**Kick-off: rotating bench stand for hand pipettes**

Laboratories keep pipettes of several makes at one bench. They want them upright, tips down and within reach, on a stand that turns. We expect to make 20,000 a year.

**What it holds**
- At least five pipettes with a finger rest. Their bodies are 17 to 26 mm across, and up to 80 mm of pipette stands above the rest.
- At the same time, at least five without a finger rest. These can only hang from the underside of the plunger button. Buttons are 13 to 25 mm across on a 4 mm stem, and up to 235 mm of pipette hangs below.
- Each pipette weighs up to 120 g. Tips must touch nothing, and pipettes must stay put when the stand is spun.

**On the bench**
- The stand fits in a 220 mm circle. Loaded, it works under a shelf 400 mm above the bench.
- It weighs no more than 1.5 kg, so that one hand can carry it.
- One hand can put in or take out a pipette without steadying the stand, even when it is otherwise empty.
- Loaded in any way, it turns without end under 1.5 N at its edge, and stays where it is left.
- It survives a hand leaning on any one place with 40 N.

**Under a shelf**
- The customer can also hang the same stand under a shelf up to 25 mm thick, using hand tools. The shelf may be drilled.
- Hung, the stand itself reaches no more than 220 mm down, takes the same pipettes, and bears a straight pull of 50 N.

**Environment**
- It is used at 4 to 40 °C and wiped with soapy water, 70% ethanol or dilute bleach. It is not autoclaved.

**Our shop**
- We are a plastics moulder and assemble by hand at the bench. Only one mould in the set may have side slides.

The designer's answer:

**Getting a pipette in under a shelf**

The 400 mm shelf decides how pipettes are loaded. A ring of plain holes would mean lifting each pipette by nearly its whole length, and there is no room for that. Every place therefore opens outwards, and a pipette needs at most 10 mm of lift.

The two sorts of pipette need two sorts of holder. A body without a finger rest would hang by friction alone, and a slim one would drop through, so those go on hooks that take the plunger button. I alternate six grips and six hooks at 30°. Grip centres lie 62 mm from the axis and hook centres 66 mm, so neighbours are 33 mm apart and two 26 mm bodies clear each other by 7 mm.

**Keeping its feet**

A pull on a pipette acts about 282 mm above the bench. I estimate 2.4 N to pull a 26 mm body from a soft grip. Without ballast the stand weighs about 0.37 kg, or 3.6 N, and would need feet 2.4 × 282 / 3.6 = 188 mm from the axis. The circle allows 110 mm, so it needs weight low down.

A steel disc 138 mm across and 8 mm thick adds 0.91 kg and brings the stand to 1.28 kg. Eight feet on a 69 mm radius put the tipping line 69 mm from the axis, outside all twelve places. The empty stand then lifts at 12.6 N × 69 / 282 = 3.1 N.

**One stand, two heights**

The hook plates lie 285 mm above the bench and the base under them is 17 mm high, which leaves 268 mm for a 235 mm pipette. That takes a tall post, and the whole stand is 332 mm high. Hung under a shelf it would break the 220 mm limit, so the post divides. A stem moulded with the base ends 121 mm up, and a 145 mm column screws onto it.

To hang the stand, the customer leaves the column out, turns the base over and refits the head, lips upward, on the stem. The depth is 121 + 24 + 42 = 187 mm. The finger rests then lie 129 mm below the shelf, with 107 mm free between them and the inverted base. That takes 80 mm of pipette and the 10 mm of lift. A telescopic post would save unscrewing, but it needs a lock that never slips.

Stem and column end in the same brass M8 insert, so the knob and head fit either. A countersunk M6 × 40 screw goes down through the shelf into the tapped ballast. A 25 mm shelf and the 4 mm to the ballast leave 11 mm of screw for an 8 mm plate. On the bench the same screw is kept in the base and shuts the hole in the cover. At 0.5 N m it clamps with 0.5 / (0.2 × 0.006) = about 420 N, well over the 50 N pull.

**Turning freely with the knob tight**

Ball bearings would turn more easily, but the load is small and the head should stay where it is left. Two flanged acetal bushes in the hub run on a 10 mm steel journal, which is part of the knob's stud. The stud's shoulder tightens against the brass insert, so no plastic in the knob carries the preload. The journal is 24.3 mm long, and hub and flanges together 23.95 mm. The 0.35 mm between them keeps the head free however hard the knob is turned.

I take a friction of 0.3 and 2 N for the head. Fully loaded, the drag is 16 N × 0.3 × 6.8 mm = 33 N·mm, or 0.4 N at 75 mm. The worst case is six pipettes on one side. They tilt the hub with 290 N·mm, which presses each bush with 13 N and raises the push to about 0.8 N.

**Holding 17 and 26 mm in the same grip**

A rigid fork open enough for 26 mm leaves a 17 mm body 9 mm of play, and it would slide out in a spin. Spring clips would add loose metal parts to wipe. I choose soft forks in TPE of 50 Shore A, moulded onto the head. The seat is about 22 mm wide and the throat 12.6 mm, so a 26 mm body pushes each finger 6.7 mm aside. To keep that gentle the fingers are hollow from below, with 1.3 mm walls. The finger rest lies in a saddle behind the seat.

Each hook is a plate with a notch. The notch is 4.5 mm wide at the rim and opens into a 9.5 mm eye. Lips about 4 mm high stop the button sliding off. With its stem at the back of the eye, 63.3 mm from the axis, a 25 mm button reaches 75.8 mm. Lips 73 mm out would hold buttons of only about 20 mm, so they stand 77 mm out. With 40 N on one of its two lips, the plate is worst stressed beside the eye: 40 × 13.5 mm over a strip 6.6 mm wide and 4.2 mm thick gives 28 N/mm², against roughly 40 for ABS.

**Materials and moulds**

At 20,000 a year the plastic parts are injection moulded. Polypropylene would stand the cleaning agents better, but it can't be solvent-cemented, and two of my joints rely on that. I use ABS, which also bonds to the right TPE.

The one mould with slides goes to the knob, whose waist and dimples a straight pull can't release. Everything else is shaped to leave its mould in line:
- The base is cored from below, with 2.5 mm walls and 1.2 mm ribs that seat and centre the ballast.
- The column tapers from 33 to 27 mm, which gives 1.2° of draft for one long core. The core leaves through the foot, and a plug moulded round an M8 bolt closes it.
- The head is hollow from below, with ribs from hub to arms.
- The knob's core leaves through the top, under a cemented cap.

The ballast is blanked and pierced in one stroke, then drilled and tapped in the centre and zinc plated. Its 12 mm screw holes are wider than the plate is thick, as punching needs. The knob stud is cold headed with a rolled thread. Inserts, the column's bolt, screws and rubber feet are bought.

**Assembly**

Grips are moulded onto the head, and plug and knob round their studs. Inserts are heat-set into stem and column. The plug is cemented into the column and the cap onto the knob, and the bushes are pressed into the hub. The ballast goes into the base, followed by the cover with four screws, the shelf screw and the feet. Then the column is screwed on, the head set on it and the knob tightened. The last step is to check that the head turns.

**Check against the brief**

- Places: met, six of each sort.
- Bodies of 17 to 26 mm: all go in. Those slimmer than the seat hang by the finger rest and may lean. The throat is narrower than any of them and should hold them in a spin, which is to be tested.
- Buttons of 13 to 25 mm: met on size. The largest reaches 75.8 mm from the axis and sits behind the lips, which begin at 77 mm. In a hard spin a hanging pipette swings outwards and lifts the outer edge of its button, so whether the largest stay behind the lips is to be tested.
- Tips free: met on height, 268 mm for 235 mm. Whether the tip of a slim body that leans in its grip stays clear is to be tested.
- Circle: met, 190 mm over the fingertips against 220 mm.
- Under a 400 mm shelf: met, 362 mm loaded and 372 mm while lifting one out.
- Mass: met, 1.28 kg against 1.5 kg.
- One-handed use: to be tested. The estimate for a 26 mm body is 2.4 N against 3.1 N. A stickier body or a harder TPE would use up that margin, so the grade must be held at 50 Shore A.
- Turning: 0.8 N worked out at worst against 1.5 N, to be confirmed on first parts. Friction at the lower flange holds the head where it is left.
- 40 N on a place: to be tested, on the fingertips of the empty stand too. The hook plate isn't yet shown to hold, as its 28 N/mm² leaves out the notch effect of the eye and the lower strength of ABS at 40 °C. By calculation the stand keeps its feet, since 40 N on a hook acts at most 11 mm outside the tipping line, against 870 N·mm from its weight. The hollow arms, the hub and the column's joint are not worked out either; all four must be before release, and thickened where they fall short. On a grip the soft part yields onto two small prongs, and 40 N carried by a fingertip, 26 mm outside the line, would tip the empty stand. But even shared by two fingertips, 18 mm beyond their necks, it puts 20 × 18 / 90 = 4 N/mm² on each hollow neck, whose section modulus is about 90 mm³. TPE of 50 Shore A has a modulus of only about 2.5 N/mm², so the fingers should fold and let the load move in to the necks, no further out than a hook.
- Hanging: met on depth, 187 mm, on room above the finger rests, 107 mm for 80 mm of pipette, and on shelf thickness, 28 mm at most. Hand tools are enough: a drill, a countersink and a 4 mm hex key. The 50 N pull puts 1.1 N/mm² on the knob under its stud's head, 0.14 N/mm² on the insert's knurls and 12.5 N on each cover screw, or 0.14 N/mm² round its thread. ABS bears roughly 20 N/mm² even in shear, so it is met by calculation.
- Cleaning, and use at 4 to 40 °C: to be tested, above all ethanol on ABS round inserts and press fits, and bleach on the acetal bushes.
- One mould with slides: met.

One more weak spot is my own choice. The column's bolt clamps through 2 mm of ABS, which will creep, so that joint may need a turn by hand now and then. This stays open: the clamp left after creep must be worked out, and if it is too little for 40 N on a hook, the bolt needs a steel collar under its head to carry the clamp to the insert.

design.py (build123d, millimetres) builds the pieces and their assembly, and ends with product, the parts list, where each made piece names the folder of its shop programs. Its other words: bodies: what moves as one, the first standing still; joins: how the copies of a body hold; joints: a tree, each at 0 in the pose drawn; holds_by: the pair that keeps a setting, or hand, or load; lifted: off the floor for this move; stops: copies that meet at the end of a range; order: each copy with the way it comes from, and how far; show: about six seconds of the product at work; comes_out: pulls right out; limbs: a latch, tab or flap that bends as part of its piece; carries: the load of its use; yearly: how many are made in a year; spec: the ratings, loads, sizes and flows of such a product.

FILE: design.py
"""Carousel pipette stand: six soft grips and six hooks on a head that turns above a weighted base."""
from functools import cache
from math import radians, tan

from build123d import *


# Outlines and sections are lists of corners, (x, y, corner radius); outlines give one half.
WALL, THIN_WALL, RIB, DRAFT, RIB_DRAFT = 2.5, 2, 1.2, 1, 0.5
THREAD, PITCH, ENGAGED = 8, 1.25, 10  # ISO metric M8
INSERT_KNURL, INSERT_HOLE, INSERT_L = 10.2, 9.6, 12.7  # headed M8 heat-set insert; its knurls melt 0.3 a side into the hole
INSERT_HEAD_D, INSERT_HEAD_T, BOSS_R, BOSS_L, END_WALL = 11.1, 1.3, 8.8, 14, 3.2
GATE_R, RELIEF_W, RELIEF = 10, 5.5, 0.7  # the sprues of base, column and knob, and the groove and flat that clear a stub

# Base, with heights above the bench
BASE_R, RIM_Z, RIM_TOP, RIM_ROUND = 79, 1, 13, 3
STEM_FOOT_R, STEM_FOOT_Z, STEM_BLEND = 19.5, 31, 16
SEAM_R, SEAM_Z = 16.5, 121
COVER_R, COVER_Z, RIBS = 76, 1.5, 8
BALLAST_D, BALLAST_T, BALLAST_HOLE, BALLAST_PLAY = 138, 8, 12, 0.3
SCREWS, SCREW_R, SCREW_D, SCREW_L, SCREW_Z = 4, 50, 2.9, 13, 4.2
SCREW_BOSS_D, BOSS_Z, PILOT_D, PILOT_L, CLEAR_D, CUP_D, CUP_H = 6.2, 7.2, 2.4, 11, 3.4, 7, 5.4
FEET, FEET_R, FOOT_D, FOOT_H = 8, 69, 12, 2
MOUNT_D, MOUNT_PITCH, MOUNT_L, MOUNT_HEAD, MOUNT_SINK = 6, 1, 40, 13.44, 9  # ISO 10642 M6, through a shelf up to 28 thick

# Column, plug, studs and bearing
COLUMN_L, COLUMN_R = 145, 13.5
PLUG_R, PLUG_STEP, PLUG_H, PLAY = 15, 1.5, 13.5, 0.1  # the play takes the cement
BOLT_AF, BOLT_HEAD, BOLT_L, BOLT_BOSS_R, POINT = 13, 5.3, 12, 9.4, 0.6  # ISO 4017 M8 x 12
STUD_AF, STUD_HEAD, STUD_SUNK, STUD_BOSS_R, RUN_OUT, UNDERCUT_D = 12, 4.5, 3, 8.8, 2, 6.3
JOURNAL_D, JOURNAL_L, END_PLAY, SKIRT_GAP = 10, 24.3, 0.35, 0.6
HUB_BORE, BUSH_D, BUSH_BORE, BUSH_L, FLANGE_D, FLANGE_T = 13, 13.03, 10.35, 6.5, 17, 1.5  # a bush's bore closes as it is pressed in
CRUSH_RIBS, CRUSH_R, CRUSH = 6, 0.5, 0.12  # fine ribs, which keep a bush tight in the widest moulded bore

# Head and grips, with heights above the column and x along a grip
PLACES, CROWN, CROWN_R, EDGE_ROUND, SKIRT_Z = 6, 23.5, 500, 4.5, 10
BAY = [(24.5, 8.3, 8), (66.5, 11, 12), (79, 5.8, 8), (97.5, 10, 5), (73.3, 43, 0), (-10, 43, 0)]  # window, seat, throat, fingertip
MOUTH = [(44.5, 13.5, 19), (59.5, 19.5, 3), (61.5, 22.7, 2.5), (70, 22, 1), (85, 30.5, 0)]  # seam of head and grip, side of the hook
NECK_X = 76.5  # where a finger is narrowest
GRIP = [(40.5, 23.5, 23), (69.5, 23.5, 2), (NECK_X, 12, 4), (100, 29.5, 0)]  # back, wing, neck, outside of the finger
SEAT_X, SEAT_R, SOLE, SOLE_R, GRIP_ROUND = 62, 11, 8.5, 700, 1
PIVOT_X, PIVOT_Y = 68, 14  # a fingertip swings about this point as the hollow walls behind its neck bend
SPREAD_IN, SPREAD_OUT = 27, 32  # how far the thickest pipette, of 26 mm, turns it on the way in and out
BRIDGE_X, SADDLE, BRIDGE_ROUND, BRIDGE_BLEND = 37, 16, 3, 2
HOOK_R, LIP_T, LIP_TOP, EYE_X, EYE_D, EYE_BLEND, NOTCH = 80, 2.5, 22, 66, 9.5, 14, 4.5
ARM_END, ARM_RIB, SOCKET_X, SOCKET_R = 52, 1.3, 64, 26.5
HOOK_UNDERSIDE = [(HOOK_R + 1, 15, 0), (EYE_X - EYE_D / 2, 15, 0), (ARM_END + 0.3, 16.4, 0)]  # thickest at the hook's root
PRONG_IN, PRONG_OUT, PRONG_END, PRONG_T, KEY_D = 16.8, 21.3, 67, 3, 2
SKIN, PIPETTE_D = 1.3, 24  # wall of the hollow fingers, and the usual pipette body, which the seat squeezes
TAB_X, TAB_W = 37.5, 4  # the gate's tab, under the bridge
GRIP_CORE = [(57, 0, 0), (100, 0, 0), (100, 28, 0), (76.2, 10.2, 5.2), (69.8, 20.5, 0.9), (68.5, 15.6, 1), (57, 14.6, 1)]

# Knob, with heights above its underside
KNOB_H, CAP_R, CAP_Z, CAP_SEAT, SPIGOT_R, SPIGOT_Z = 42, 15.8, 37, 35.8, 14.2, 33
KNOB = [(13.6, 0, 0.4), (13.6, 5.5, 3), (12.8, 8, 3), (12.8, 19, 55), (18.3, 35.3, 2.8), (CAP_R + 0.5, CAP_Z, 0)]  # collar, waist, brow
KNOB_BORE = [(SPIGOT_R, 31, 3), (10.5, 19.5, 40), (10.2, WALL, 0.6)]
KNOB_SEAM_W, KNOB_SEAM_H = 0.4, 0.12  # the fine line down each side, where the mould's slides meet
DIMPLES, DIMPLE_R, DIMPLE_X, DIMPLE_Z, KNOB_TURN = 6, 16, 28.6, 18.5, 71

TOP_Z = SEAM_Z + COLUMN_L
KNOB_Z = TOP_Z + JOURNAL_L
HUB_TOP = JOURNAL_L - FLANGE_T - END_PLAY
BALLAST_Z = COVER_Z + WALL
SHANK_L = STUD_SUNK + JOURNAL_L
BOLT_SUNK = BOLT_L - ENGAGED
HALF_PLACE = 180 / PLACES
SCREW_PLACES = PolarLocations(SCREW_R, SCREWS).locations
FOOT_PLACES = PolarLocations(FEET_R, FEET, 180 / FEET).locations
UP = (Align.CENTER, Align.CENTER, Align.MIN)
DOWN = (Align.CENTER, Align.CENTER, Align.MAX)


def lean(height, angle=DRAFT):
    return height * tan(radians(angle))


def mirrored(half):
    return [(x, -y, radius) for x, y, radius in reversed(half)] + half


def outline(corners):
    """A face through the corners, each rounded to its radius."""
    with BuildSketch(mode=Mode.PRIVATE) as sketch:
        with BuildLine():
            Polyline([corner[:2] for corner in corners], close=True)
        make_face()
        for x, y, radius in corners:
            if radius:
                fillet(sketch.vertices().sort_by_distance((x, y))[0], radius)
    return sketch.face()


def strip(x0, x1, width):
    return outline(mirrored([(x0, width / 2, 0), (x1, width / 2, 0)]))


def drafted(face, z0, z1, angle=DRAFT):
    """The face raised from z0 to z1; a positive angle narrows it on the way up."""
    with BuildPart(mode=Mode.PRIVATE) as prism:
        extrude(Pos(Z=z0) * face, z1 - z0, dir=(0, 0, 1))
        draft(prism.faces().filter_by(Plane.XY, reverse=True), Plane.XY.offset(z0), angle)
    return prism.part


def post(radius, z0, z1, angle=DRAFT, x=0):
    """A drafted round from z0 to z1, standing at x."""
    return Solid.make_cone(radius, radius - lean(z1 - z0, angle), z1 - z0, Plane((x, 0, z0)))


def turned(corners):
    """A section revolved about z."""
    with BuildPart(mode=Mode.PRIVATE) as ring:
        with BuildSketch(Plane.XZ):
            add(outline(corners))
        revolve(axis=Axis.Z)
    return ring.part


def insert_end(radius, z):
    """Section of a tube's top and its insert boss, from the outer edge round to the inner wall."""
    mouth, hole, seat = INSERT_HEAD_D / 2 + PLAY, INSERT_HOLE / 2, z - INSERT_HEAD_T
    return [(radius, z, 0.4), (mouth, z, 0), (mouth, seat, 0), (hole, seat, 0), (hole - lean(INSERT_L, RIB_DRAFT), z - BOSS_L, 0),
            (BOSS_R - lean(BOSS_L), z - BOSS_L, 0.5), (BOSS_R, z - END_WALL, 0.6), (radius - WALL, z - END_WALL, 0.6)]


def stud_boss(radius, head_top):
    """Section of the boss round a stud's head, from its root over the top to the axis."""
    top = head_top + THIN_WALL
    return [(radius, WALL, 0.6), (radius - lean(top), top, 1.5), (0, top, 0), (0, 0, 0)]


def base_flank(inset):
    """Section of the base's rim, cone and blend, outside or inset."""
    drop = 0.75 * inset
    return [(BASE_R - inset, RIM_Z, 0.6), (BASE_R - inset - lean(RIM_TOP, 2), RIM_TOP - drop, RIM_ROUND - drop),
            (STEM_FOOT_R - inset, STEM_FOOT_Z - drop, STEM_BLEND + inset)]


def base_inside():
    """All that lies within the middle of the base's wall."""
    return turned(base_flank(WALL / 2) + [(SEAM_R - WALL / 2, SEAM_Z, 0), (0, SEAM_Z, 0), (0, RIM_Z, 0)])


def make_base():
    with BuildPart() as base:
        # The ribs are stepped to seat and centre the ballast, and the screws' bosses end inside its holes
        rib = drafted(strip(STEM_FOOT_R + WALL, BASE_R, RIB), BOSS_Z, 2 * STEM_FOOT_Z, -RIB_DRAFT)
        with PolarLocations(0, RIBS):
            add(rib)
        add(post(BALLAST_D / 2 + BALLAST_PLAY, BALLAST_Z, BALLAST_Z + BALLAST_T), mode=Mode.SUBTRACT)
        with Locations(Pos(Z=BOSS_Z)), Locations(SCREW_PLACES):
            add(post(SCREW_BOSS_D / 2, 0, STEM_FOOT_Z, -RIB_DRAFT))
            add(post(PILOT_D / 2, 0, PILOT_L, RIB_DRAFT), mode=Mode.SUBTRACT)
        add(base_inside(), mode=Mode.INTERSECT)
        add(turned(base_flank(0) + insert_end(SEAM_R, SEAM_Z) + base_flank(WALL)[::-1]))
    return base.part


def make_ballast():
    with BuildPart() as ballast:
        with BuildSketch():
            Circle(BALLAST_D / 2)
            with Locations(SCREW_PLACES):
                Circle(BALLAST_HOLE / 2, mode=Mode.SUBTRACT)
        extrude(amount=BALLAST_T)
        with Locations(Plane.YX):
            CounterSinkHole(MOUNT_D / 2, MOUNT_SINK / 2, counter_sink_angle=90)  # tapped M6 for the shelf screw
    return ballast.part


def make_cover():
    """The ballast lies flat on it, over the feet. On the bench the shelf screw is kept in the middle hole, and shuts it."""
    with BuildPart() as cover:
        add(post(COVER_R, 0, WALL))
        with Locations(SCREW_PLACES):
            add(post(CUP_D / 2 + THIN_WALL, 0, CUP_H))
            add(post(CUP_D / 2, 0, SCREW_Z - COVER_Z), mode=Mode.SUBTRACT)
            Hole(CLEAR_D / 2)
        with Locations(FOOT_PLACES):
            Cylinder(FOOT_D / 2 + 0.2, FOOT_H - COVER_Z, align=UP, mode=Mode.SUBTRACT)
        with Locations(Plane.YX):
            CounterSinkHole(MOUNT_SINK / 2, MOUNT_HEAD / 2, counter_sink_angle=90)
    return cover.part


def make_column():
    with BuildPart() as column:
        with BuildSketch(Plane.XZ):
            add(outline([(PLUG_R + PLAY, 0, 0), (SEAM_R, 0, 0.4), *insert_end(COLUMN_R, COLUMN_L),
                         (SEAM_R - WALL, PLUG_STEP, 0), (PLUG_R + PLAY, PLUG_STEP, 0)]))
        revolve(axis=Axis.Z)
    return column.part


def make_bolt():
    with BuildPart() as bolt:
        with BuildSketch():
            RegularPolygon(BOLT_AF / 2, 6, major_radius=False)
        extrude(amount=BOLT_HEAD)
        Cylinder(THREAD / 2, BOLT_L, align=DOWN)
        chamfer(bolt.edges().sort_by(Axis.Z)[0], POINT)
    return bolt.part


def make_stud():
    """Hexagon head on z = 0; below it the carousel's journal, whose shoulder lands on the insert, an undercut and the thread."""
    with BuildPart() as stud:
        with BuildSketch():
            RegularPolygon(STUD_AF / 2, 6, major_radius=False)
        extrude(amount=STUD_HEAD)
        Cylinder(JOURNAL_D / 2, SHANK_L, align=DOWN)
        Cylinder(UNDERCUT_D / 2, SHANK_L + RUN_OUT, align=DOWN)
        with Locations(Pos(Z=-SHANK_L - RUN_OUT)):
            Cylinder(THREAD / 2, ENGAGED - RUN_OUT, align=DOWN)
        chamfer(stud.edges().sort_by(Axis.Z)[0], PITCH)
    return stud.part


def make_plug():
    bore = SEAM_R - WALL - PLAY
    with BuildPart() as plug:
        add(turned([(PLUG_R, 0, 0), (PLUG_R, PLUG_STEP, 0), (bore, PLUG_STEP, 0), (bore - lean(PLUG_H), PLUG_H, 0.5),
                    (bore - THIN_WALL + lean(PLUG_H), PLUG_H, 0.5), (bore - THIN_WALL, WALL, 0.6),
                    *stud_boss(BOLT_BOSS_R, BOLT_SUNK + BOLT_HEAD)]))
        add(post(GATE_R + RELIEF_W / 2, 0, RELIEF, 30) - post(GATE_R - RELIEF_W / 2, 0, RELIEF, -30), mode=Mode.SUBTRACT)
        split(bisect_by=Plane.YZ.offset(PLUG_R - RELIEF), keep=Keep.BOTTOM)  # the gate's flat
        add(Pos(Z=BOLT_SUNK) * make_bolt(), mode=Mode.SUBTRACT)
    return plug.part


def make_bush():
    """Flanged bearing, its thrust face on z = 0. One is pressed into each end of the hub."""
    with BuildPart() as bush:
        Cylinder(BUSH_D / 2, BUSH_L, align=UP)
        chamfer(bush.edges().sort_by(Axis.Z)[-1], 0.4)
        with PolarLocations(BUSH_D / 2 + CRUSH - CRUSH_R, CRUSH_RIBS):
            add(turned([(0, 0, 0), (CRUSH_R, 0, 0), (CRUSH_R, BUSH_L - 1, 0), (0, BUSH_L, 0)]))
        Cylinder(FLANGE_D / 2, FLANGE_T, align=UP)
        Hole(BUSH_BORE / 2)
        chamfer(bush.edges(Select.LAST).filter_by(GeomType.CIRCLE), 0.3)
    return bush.part


def dome(top, radius):
    """A ball whose top lies at that height."""
    return Solid.make_sphere(radius, Plane((0, 0, top - radius), x_dir=(-1, 0, 0)))


@cache
def slab(inset):
    """The domed slab that head and grip share, with one round-edged bay; inset, the room under it."""
    plan = outline(mirrored(BAY))
    with BuildPart(mode=Mode.PRIVATE) as domed:
        add(drafted(Face(plan.outer_wire().offset_2d(-inset)) if inset else plan, 0, CROWN + 1))
        add(dome(CROWN - inset, CROWN_R), mode=Mode.INTERSECT)
        brink = domed.faces().filter_by(GeomType.SPHERE).edges()
        fillet([edge for edge in brink if edge.center().X > 0 and abs(edge.center().Y) < SOCKET_X / 2], EDGE_ROUND - inset)
    return domed.part


@cache
def deck(inset):
    """The slab with the sunken bridge that blends into the sides of its bay."""
    with BuildPart(mode=Mode.PRIVATE) as bridged:
        add(drafted(strip(BRIDGE_X + inset, SEAT_X, 2 * PRONG_OUT), 0, SADDLE - inset))
        fillet(bridged.edges().group_by(Axis.Z)[-1].sort_by(Axis.X)[0], BRIDGE_ROUND - inset)
        add(slab(inset))
        if not inset:
            fillet([edge for edge in bridged.edges(Select.NEW) if edge.center().Z > 1 and edge.center().X < SEAT_X - 0.5], BRIDGE_BLEND)
    return bridged.part


@cache
def star_sector():
    """The head's outline from the middle of one arm to the next, raised: the grip's mouth, and half a hook at each side."""
    with BuildSketch(mode=Mode.PRIVATE) as plan:
        Circle(HOOK_R)
        add(outline(mirrored(MOUTH)), mode=Mode.SUBTRACT)
        with PolarLocations(EYE_X, 2, -HALF_PLACE, 4 * HALF_PLACE):
            Circle(EYE_D / 2, mode=Mode.SUBTRACT)
            Rectangle(HOOK_R, NOTCH, align=(Align.MIN, Align.CENTER), mode=Mode.SUBTRACT)
        fillet([v for v in plan.vertices() if Vector(v).length > HOOK_R - 0.1], 1)
        fillet([v for v in plan.vertices() if abs(v.Y) > SOCKET_R and EYE_X < Vector(v).length < EYE_X + EYE_D / 2], EYE_BLEND)
    with BuildPart(mode=Mode.PRIVATE) as sector:
        add(drafted(plan.face(), SKIRT_Z, CROWN + 1))
        Cylinder(2 * HOOK_R, 2 * CROWN, 2 * HALF_PLACE, rotation=(0, 0, -HALF_PLACE), align=None, mode=Mode.INTERSECT)
        Hole(FLANGE_D / 2)
    return sector.part


@cache
def cored_sector():
    """The raised outline with the underside that the grip is moulded against."""
    with BuildPart(mode=Mode.PRIVATE) as hollow:  # pockets under the arms and the grip's socket
        add(drafted(outline(mirrored(GRIP)), 0, CROWN) & post(ARM_END + RIB, 0, CROWN))
        add(turned([(ARM_END, 0, 0), (HOOK_R + 1, 0, 0), *HOOK_UNDERSIDE]))
        add(post(ARM_END - RIB, 0, CROWN) - post(SOCKET_R, 0, CROWN, -DRAFT, SOCKET_X))
        add(post(PRONG_OUT, SKIRT_Z, CROWN, -DRAFT, SOCKET_X), mode=Mode.SUBTRACT)
        add(deck(WALL), mode=Mode.INTERSECT)
    with BuildPart(mode=Mode.PRIVATE) as prongs:  # they stiffen the grip, which keys through their holes
        add(post(PRONG_OUT, SKIRT_Z, SKIRT_Z + PRONG_T, -DRAFT, SOCKET_X))
        with Locations((SOCKET_X, 0, SKIRT_Z)):
            Hole(PRONG_IN)
            with PolarLocations((PRONG_IN + PRONG_OUT) / 2, 2, 90):
                Hole(KEY_D / 2)
        split(bisect_by=Plane.YZ.offset(PRONG_END), keep=Keep.BOTTOM)
    with BuildPart(mode=Mode.PRIVATE) as sector:
        add(star_sector())
        add(hollow, mode=Mode.SUBTRACT)
        add(prongs)
    return sector.part


def make_head():
    bore, well, ceiling = HUB_BORE / 2, COLUMN_R - THIN_WALL, HUB_TOP - WALL
    tube, step = bore + THIN_WALL, lean(ceiling, RIB_DRAFT)
    with BuildPart(mode=Mode.PRIVATE) as sector:
        add(deck(0))
        add(turned([(HOOK_R - LIP_T - 0.5, SADDLE, 0), (HOOK_R + 1, SADDLE, 0), (HOOK_R + 1, LIP_TOP - 2, 0),
                    (HOOK_R - 0.6, LIP_TOP, 0.8), (HOOK_R - LIP_T, LIP_TOP, 0.8)]))  # the hooks' lips
        add(cored_sector(), mode=Mode.INTERSECT)
    with BuildPart(mode=Mode.PRIVATE) as ribs:  # they tie a window's skirt and an arm to the hub
        for end, angle in ((BAY[0][0] - RIB, 0), (ARM_END - RIB / 2, HALF_PLACE)):
            add(Rot(Z=angle) * drafted(strip(tube - RIB / 2, end, ARM_RIB), SKIRT_Z, CROWN, -RIB_DRAFT))
        add(dome(CROWN - THIN_WALL, CROWN_R), mode=Mode.INTERSECT)
    with BuildPart() as head:
        with PolarLocations(0, PLACES):
            add(sector)
        add(post(COLUMN_R, SKIRT_GAP, HUB_TOP, -DRAFT))
        # The tube that takes the bushes hangs in a well, under a recess for the upper flange
        add(turned([(0, 0, 0), (well, 0, 0), (well - step, ceiling, 0.8), (tube + step, ceiling, 0.8), (tube, FLANGE_T, 0),
                    (bore, FLANGE_T, 0), (bore, BUSH_L, 0), (bore - step, JOURNAL_L / 2, 0), (bore, HUB_TOP + FLANGE_T - BUSH_L, 0),
                    (bore, HUB_TOP, 0), (well, HUB_TOP, 0), (well + step, JOURNAL_L, 0), (0, JOURNAL_L, 0)]), mode=Mode.SUBTRACT)
        with PolarLocations(0, PLACES):
            add(ribs)
    return head.part


def make_grip():
    """Each finger is hollow from beside the seat to its tip, so that its thin walls give to the pipette"""
    with BuildPart(mode=Mode.PRIVATE) as pocket:
        add(drafted(outline(GRIP_CORE), 0, CROWN, RIB_DRAFT))
        add(slab(SKIN), mode=Mode.INTERSECT)
        add(post(SEAT_R + SKIN, 0, CROWN, -DRAFT, SEAT_X), mode=Mode.SUBTRACT)
    with BuildPart() as grip:
        add(drafted(outline(mirrored(GRIP)), 0, CROWN, -DRAFT))
        add(deck(0), mode=Mode.INTERSECT)
        add(dome(SOLE, SOLE_R), mode=Mode.SUBTRACT)
        fillet([grip.edges().sort_by_distance((NECK_X + 12, side * GRIP[0][1], SOLE))[0] for side in (-1, 1)], GRIP_ROUND)
        fillet(grip.faces().sort_by(SortBy.AREA)[-1].edges(), 0.8 * GRIP_ROUND)
        add(post(SEAT_R, 0, CROWN, -DRAFT, SEAT_X), mode=Mode.SUBTRACT)
        add([pocket.part, pocket.part.mirror(Plane.XZ)], mode=Mode.SUBTRACT)
        add(drafted(strip(TAB_X, TAB_X + TAB_W, TAB_W), SKIRT_Z - THIN_WALL, SKIRT_Z, -DRAFT))
        add(cored_sector(), mode=Mode.SUBTRACT)
    return grip.part


def make_knob():
    seat = [(CAP_R + PLAY, CAP_Z, 0), (CAP_R + PLAY, CAP_SEAT, 0), (SPIGOT_R + 2 * PLAY, CAP_SEAT, 0)]
    seam = Pos(X=KNOB_SEAM_H) * outline(KNOB + [(r + 1, z, radius) for r, z, radius in KNOB_BORE])
    with BuildPart() as knob:
        add(turned(KNOB + seat + KNOB_BORE + stud_boss(STUD_BOSS_R, STUD_SUNK + STUD_HEAD)))
        with BuildSketch(Plane.XZ):
            add(seam)
            Rectangle(2 * KNOB_H, SPIGOT_Z, align=(Align.CENTER, Align.MIN), mode=Mode.INTERSECT)
            mirror(about=Plane.YZ)
        extrude(amount=KNOB_SEAM_W / 2, both=True)
        with Locations(Pos(Z=DIMPLE_Z)), PolarLocations(DIMPLE_X, DIMPLES, 180 / DIMPLES):
            Sphere(DIMPLE_R, mode=Mode.SUBTRACT)
        add(Pos(Z=STUD_SUNK) * make_stud(), mode=Mode.SUBTRACT)
    return knob.part


def make_cap():
    inside = SPIGOT_R - THIN_WALL
    with BuildPart() as cap:
        with BuildSketch(Plane.XZ.shift_origin((0, 0, -CAP_SEAT))):
            with BuildLine():
                TangentArc((0, KNOB_H), (CAP_R, CAP_Z), tangent=(1, 0))
                Polyline((CAP_R, CAP_Z), (CAP_R, CAP_SEAT), (SPIGOT_R + PLAY, CAP_SEAT), (SPIGOT_R, SPIGOT_Z),
                         (inside + 0.3, SPIGOT_Z), (inside, CAP_Z))
                TangentArc((0, KNOB_H - THIN_WALL), (inside, CAP_Z), tangent=(1, 0))
                Line((0, KNOB_H - THIN_WALL), (0, KNOB_H))
            make_face()
        revolve(axis=Axis.Z)
    return cap.part


def make_insert():
    """Drawn at the roots of its knurls"""
    with BuildPart() as insert:
        Cylinder(INSERT_HEAD_D / 2, INSERT_HEAD_T, align=DOWN)
        Cylinder(INSERT_HOLE / 2, INSERT_L, align=DOWN)
        Hole(THREAD / 2)
    return insert.part


def make_shelf_screw():
    with BuildPart() as screw:
        Cone(MOUNT_D / 2, MOUNT_HEAD / 2, (MOUNT_HEAD - MOUNT_D) / 2, align=DOWN)
        Cylinder(MOUNT_D / 2, MOUNT_L, align=DOWN)
        with BuildSketch():
            RegularPolygon(2, 6, major_radius=False)
        extrude(amount=-2.5, mode=Mode.SUBTRACT)
    return screw.part


def make_screw():
    with BuildPart() as screw:
        Cylinder(2.75, 2.4, align=UP)
        fillet(screw.edges().sort_by(Axis.Z)[-1], 1)
        Cylinder(SCREW_D / 2, SCREW_L, align=DOWN)
    return screw.part


def make_foot():
    with BuildPart() as foot:
        Cone(FOOT_D / 2 - 1, FOOT_D / 2, FOOT_H, align=DOWN)
    return foot.part


if __name__ == "__main__":
    grip, bush, insert, screw, foot = make_grip(), make_bush(), make_insert(), make_screw(), make_foot()
    assembly = Compound(children=[
        Location() * make_base(),  # Base-1
        Location((0, 0, BALLAST_Z)) * make_ballast(),  # Ballast-1
        Location((0, 0, COVER_Z)) * make_cover(),  # Cover-1
        *[place * Location((0, 0, SCREW_Z), (180, 0, 0)) * screw for place in SCREW_PLACES],  # Cover screw
        Location((0, 0, COVER_Z), (180, 0, 0)) * make_shelf_screw(),  # Shelf screw-1
        *[place * Location((0, 0, FOOT_H)) * foot for place in FOOT_PLACES],  # Foot
        *[Location((0, 0, z)) * insert for z in (SEAM_Z, TOP_Z)],  # Insert
        Location((0, 0, SEAM_Z)) * make_column(),  # Column-1
        Location((0, 0, SEAM_Z)) * make_plug(),  # Column plug-1
        Location((0, 0, SEAM_Z + BOLT_SUNK)) * make_bolt(),  # Column stud-1
        Location((0, 0, TOP_Z)) * make_head(),  # Head-1
        *[Location((0, 0, TOP_Z), k * 360 / PLACES) * grip for k in range(PLACES)],  # Grip
        Location((0, 0, TOP_Z)) * bush,  # Bush-1
        Location((0, 0, KNOB_Z - END_PLAY), (180, 0, 0)) * bush,  # Bush-2
        Location((0, 0, KNOB_Z), KNOB_TURN) * make_knob(),  # Knob-1
        Location((0, 0, KNOB_Z + STUD_SUNK), KNOB_TURN) * make_stud(),  # Knob stud-1
        Location((0, 0, KNOB_Z + CAP_SEAT)) * make_cap(),  # Knob cap-1
    ])

GRIPS = [f"Grip-{k + 1}" for k in range(PLACES)]
ABOVE, BELOW = [0, 0, 1], [0, 0, -1]
UNSCREWED = 360 * ENGAGED / PITCH
IN_GRIP = {"mate": f"pipette body, rod {PIPETTE_D} mm diameter", "grip": "Grip-1", "at": [SEAT_X, 0, TOP_Z + SADDLE], "hold": "Base-1", "by": ["Grip-1"]}
ON_HOOK = {"mate": "pipette stem, rod 4 mm diameter", "grip": "Head-1", "at": [0, -EYE_X, TOP_Z + SADDLE + 2], "hold": "Base-1", "by": ["weight"]}


def piece(folder, material, finish, **more):
    return {"folder": folder, "material": material, "finish": finish, **more}


product = {
    "name": "Carousel pipette stand",
    "yearly": 20000,
    "pieces": {
        "Base": piece("base", "ABS", "#3470bd plastic"),
        "Ballast": piece("ballast", "mild steel S235", "zinc steel", threads=[
            {"male": False, "d": MOUNT_D, "pitch": MOUNT_PITCH, "from": [0, 0, 0], "to": [0, 0, BALLAST_T]}]),
        "Cover": piece("cover", "ABS", "#3470bd plastic"),
        "Column": piece("column", "ABS", "white plastic"),
        "Column plug": piece("plug", "ABS", "white plastic"),
        "Head": piece("head", "ABS", "white plastic"),
        "Grip": piece("grip", "TPE", "#3462b8 plastic"),  # a grade of 50 Shore A that bonds to ABS
        "Bush": piece("bush", "acetal (POM)", "white plastic"),
        "Knob": piece("knob", "ABS", "white plastic"),
        "Knob stud": piece("knob_stud", "cold-heading steel C10C", "zinc steel", threads=[
            {"male": True, "d": THREAD, "pitch": PITCH, "from": [0, 0, -SHANK_L - RUN_OUT], "to": [0, 0, -SHANK_L - ENGAGED]}]),
        "Knob cap": piece("cap", "ABS", "white plastic"),
        "Column stud": {"bought": f"ISO4017 M{THREAD}x{BOLT_L}"},
        "Insert": {"bought": f"headed heat-set insert M{THREAD} x {INSERT_L}, knurled {INSERT_KNURL} for a hole of {INSERT_HOLE}",
                   "material": "brass", "finish": "brass",
                   "threads": [{"male": False, "d": THREAD, "pitch": PITCH, "from": [0, 0, 0], "to": [0, 0, -INSERT_L]}]},
        "Shelf screw": {"bought": f"ISO10642 M{MOUNT_D}x{MOUNT_L} fully threaded", "finish": "zinc steel"},  # on the bench it goes in to its head
        "Cover screw": {"bought": f"TAPPING {SCREW_D}x{SCREW_L}"},
        "Foot": {"bought": f"FOOT {FOOT_D}x{FOOT_H}"},
    },
    "bodies": {
        "base": ["Base-1"],
        "column": ["Column-1", "Column plug-1", "Column stud-1", "Insert-2"],
        "head": ["Head-1", *GRIPS, "Bush-1", "Bush-2"],
        "knob": ["Knob-1", "Knob stud-1", "Knob cap-1"],
        "shelf screw": ["Shelf screw-1"],
    },
    "joins": [
        ["Insert-1", "Base-1", "press"], ["Insert-2", "Column-1", "press"],  # heat-set until their heads lie flush
        ["Bush-1", "Head-1", "press"], ["Bush-2", "Head-1", "press"],
        ["Column plug-1", "Column stud-1", "overmould"], ["Knob-1", "Knob stud-1", "overmould"],
        ["Column plug-1", "Column-1", "glue"], ["Knob cap-1", "Knob-1", "glue"],  # ABS solvent cement
        *[[name, "Head-1", "overmould"] for name in GRIPS],
        *[[f"Foot-{k + 1}", "Cover-1", "glue"] for k in range(FEET)],  # self-adhesive
    ],
    "joints": [
        {"name": "column", "type": "screw", "on": "base", "moves": "column", "at": [0, 0, SEAM_Z], "axis": ABOVE,
         "pitch": PITCH, "range": [0, UNSCREWED], "comes_out": True, "holds_by": ["Column-1", "Base-1"]},
        {"name": "knob", "type": "screw", "on": "column", "moves": "knob", "at": [0, 0, TOP_Z], "axis": ABOVE,
         "pitch": PITCH, "range": [0, UNSCREWED], "comes_out": True, "holds_by": ["Knob stud-1", "Insert-2"]},
        # To hang the stand, this screw goes down through the shelf and back into the ballast, and draws the feet tight against the shelf
        {"name": "shelf screw", "type": "screw", "on": "base", "moves": "shelf screw", "at": [0, 0, BALLAST_Z], "axis": BELOW,
         "pitch": MOUNT_PITCH, "range": [0, 360 * (MOUNT_L - WALL) / MOUNT_PITCH], "comes_out": True, "lifted": True,
         "holds_by": ["Shelf screw-1", "Cover-1"]},
        # With the knob out, the head also lifts off, and goes on the stem when the stand hangs under a shelf
        {"name": "carousel", "type": "hinge", "on": "column", "moves": "head", "at": [0, 0, TOP_Z + JOURNAL_L / 2], "axis": ABOVE},
    ],
    "stops": [{"joint": "column", "at": 0, "between": ["Column-1", "Base-1"]},
              {"joint": "knob", "at": 0, "between": ["Knob stud-1", "Insert-2"]},
              {"joint": "shelf screw", "at": 0, "between": ["Shelf screw-1", "Cover-1"]}],
    "limbs": [{"name": name, "of": "Grip-1", "box": [[NECK_X, min(0, side * SOCKET_R), 0], [GRIP[-1][0], max(0, side * SOCKET_R), CROWN]],
               "at": [PIVOT_X, side * PIVOT_Y, TOP_Z + SKIRT_Z], "axis": [0, 0, side], "range": [0, SPREAD_OUT]}
              for name, side in (("left finger", -1), ("right finger", 1))],
    "order": [
        {"put": ["Base-1"]},
        {"put": ["Insert-1"], "from": ABOVE, "travel": 20},
        {"put": ["Ballast-1"], "from": BELOW, "travel": 20},
        {"put": ["Cover-1"], "from": BELOW, "travel": 20},
        {"put": [f"Cover screw-{k + 1}" for k in range(SCREWS)], "from": BELOW, "travel": 20},
        {"put": ["Shelf screw-1"], "from": BELOW, "travel": 45},
        {"put": [f"Foot-{k + 1}" for k in range(FEET)], "from": BELOW, "travel": 10},
        {"group": "plug", "steps": [{"put": ["Column stud-1"]}, {"put": ["Column plug-1"], "from": ABOVE, "travel": 20}]},
        {"group": "column", "steps": [{"put": ["Column-1"]}, {"put": ["Insert-2"], "from": ABOVE, "travel": 20},
                                      {"put": ["@plug"], "from": BELOW, "travel": 20}]},
        {"put": ["@column"], "from": ABOVE, "travel": 20},
        {"group": "head", "steps": [{"put": ["Head-1"]}, {"put": GRIPS, "from": BELOW, "travel": 30},
                                    {"put": ["Bush-1"], "from": BELOW, "travel": 10}, {"put": ["Bush-2"], "from": ABOVE, "travel": 10}]},
        {"put": ["@head"], "from": ABOVE, "travel": 20},
        {"group": "knob", "steps": [{"put": ["Knob stud-1"]}, {"put": ["Knob-1"], "from": ABOVE, "travel": 20},
                                    {"put": ["Knob cap-1"], "from": ABOVE, "travel": 10}]},
        {"put": ["@knob"], "from": ABOVE, "travel": 40},
    ],
    "show": [{"move": {"carousel": 60}, "seconds": 1}, {"move": {"carousel": -30}, "seconds": 1.5}, {"move": {"carousel": 360}, "seconds": 3.5}],
    "carries": [{"on": GRIPS, "newtons": 7}, {"on": ["Head-1"], "newtons": 7}],  # twelve pipettes of 120 g
    "spec": {
        "size": [188, 177, 332],
        "grams": 1280,
        "mates": [],  # pipettes' bodies and plunger buttons follow no standard
        "wetted": [],  # nothing touches the sample
        "meets": ["water", "ethanol", "bleach"],
        "range_c": [4, 40],
        "loads": [{"on": "Knob-1", "newtons": 60, "way": ABOVE, "at": [0, 0, KNOB_Z]},
                  {"on": "Head-1", "newtons": 50, "way": BELOW, "at": [0, -HOOK_R + LIP_T / 2, TOP_Z + LIP_TOP]}],
        "acts": [
            {"act": "turn the carousel", "joint": "carousel", "from": 0, "to": 360 / PLACES, "grip": "Head-1", "at": [-16, -75, TOP_Z + SADDLE + 2],
             "hold": "Base-1", "by": [["Bush-1", "Column-1"], ["Bush-1", "Knob stud-1"], ["Bush-2", "Knob stud-1"]],
             "curve": [[0, 0], [1, 0.04], [5, 0.03], [360 / PLACES, 0.03]], "source": "worked"},
            # The side force of the thickest pipette: the rise at the end comes past the throat, where it presses the neck's walls together
            {"act": "push a pipette past a finger", "joint": "right finger", "from": 0, "to": SPREAD_IN, "grip": "Grip-1", "at": [80, 6.5, TOP_Z + SKIRT_Z],
             "hold": "Base-1", "by": ["Grip-1"], "curve": [[0, 0], [12, 0.1], [18, 0.4], [26, 0.8], [SPREAD_IN, 1.7]], "source": "worked"},
            # At 50 Shore A and a friction of 0.6, between fingertips and seat; it takes 3.1 N there to lift the empty stand's feet
            {"act": "push a pipette into a grip", **IN_GRIP, "curve": [[0, 0], [6, 0.2], [15, 1.1], [23, 1], [32, 0.3], [36, 0.8]], "source": "worked"},
            {"act": "pull a pipette out of a grip", **IN_GRIP, "curve": [[0, 0], [1, 0.8], [6, 1.4], [10, 1.2], [22, 0.2], [36, 0]], "source": "worked"},
            {"act": "hang a pipette on a hook", **ON_HOOK, "curve": [[0, -1.2], [5, -1.2], [6, 0]], "source": "worked"},
            {"act": "take a pipette off a hook", **ON_HOOK, "curve": [[0, 0], [1, 1.2], [6, 1.2]], "source": "worked"},
            {"act": "lift", "mate": "bench", "grip": "Column-1", "at": [PLUG_R, 0, SEAM_Z + COLUMN_L / 2],
             "by": ["weight"], "curve": [[0, 0], [1, 12.6], [50, 12.6]], "source": "worked"},
            {"act": "unscrew the knob", "joint": "knob", "from": 0, "to": UNSCREWED, "grip": "Knob-1", "at": [COLUMN_R, 0, KNOB_Z + DIMPLE_Z],
             "hold": "Column-1", "by": [["Knob stud-1", "Insert-2"]],
             "curve": [[0, 600], [5, 10], [UNSCREWED, 5]], "source": "worked"},
            {"act": "unscrew the column", "joint": "column", "from": 0, "to": UNSCREWED, "grip": "Column-1", "at": [PLUG_R, 0, SEAM_Z + COLUMN_L / 2],
             "hold": "Base-1", "by": [["Column-1", "Base-1"], ["Column stud-1", "Insert-1"]],
             "curve": [[0, 600], [20, 10], [UNSCREWED, 5]], "source": "worked"},
        ],
    },
}
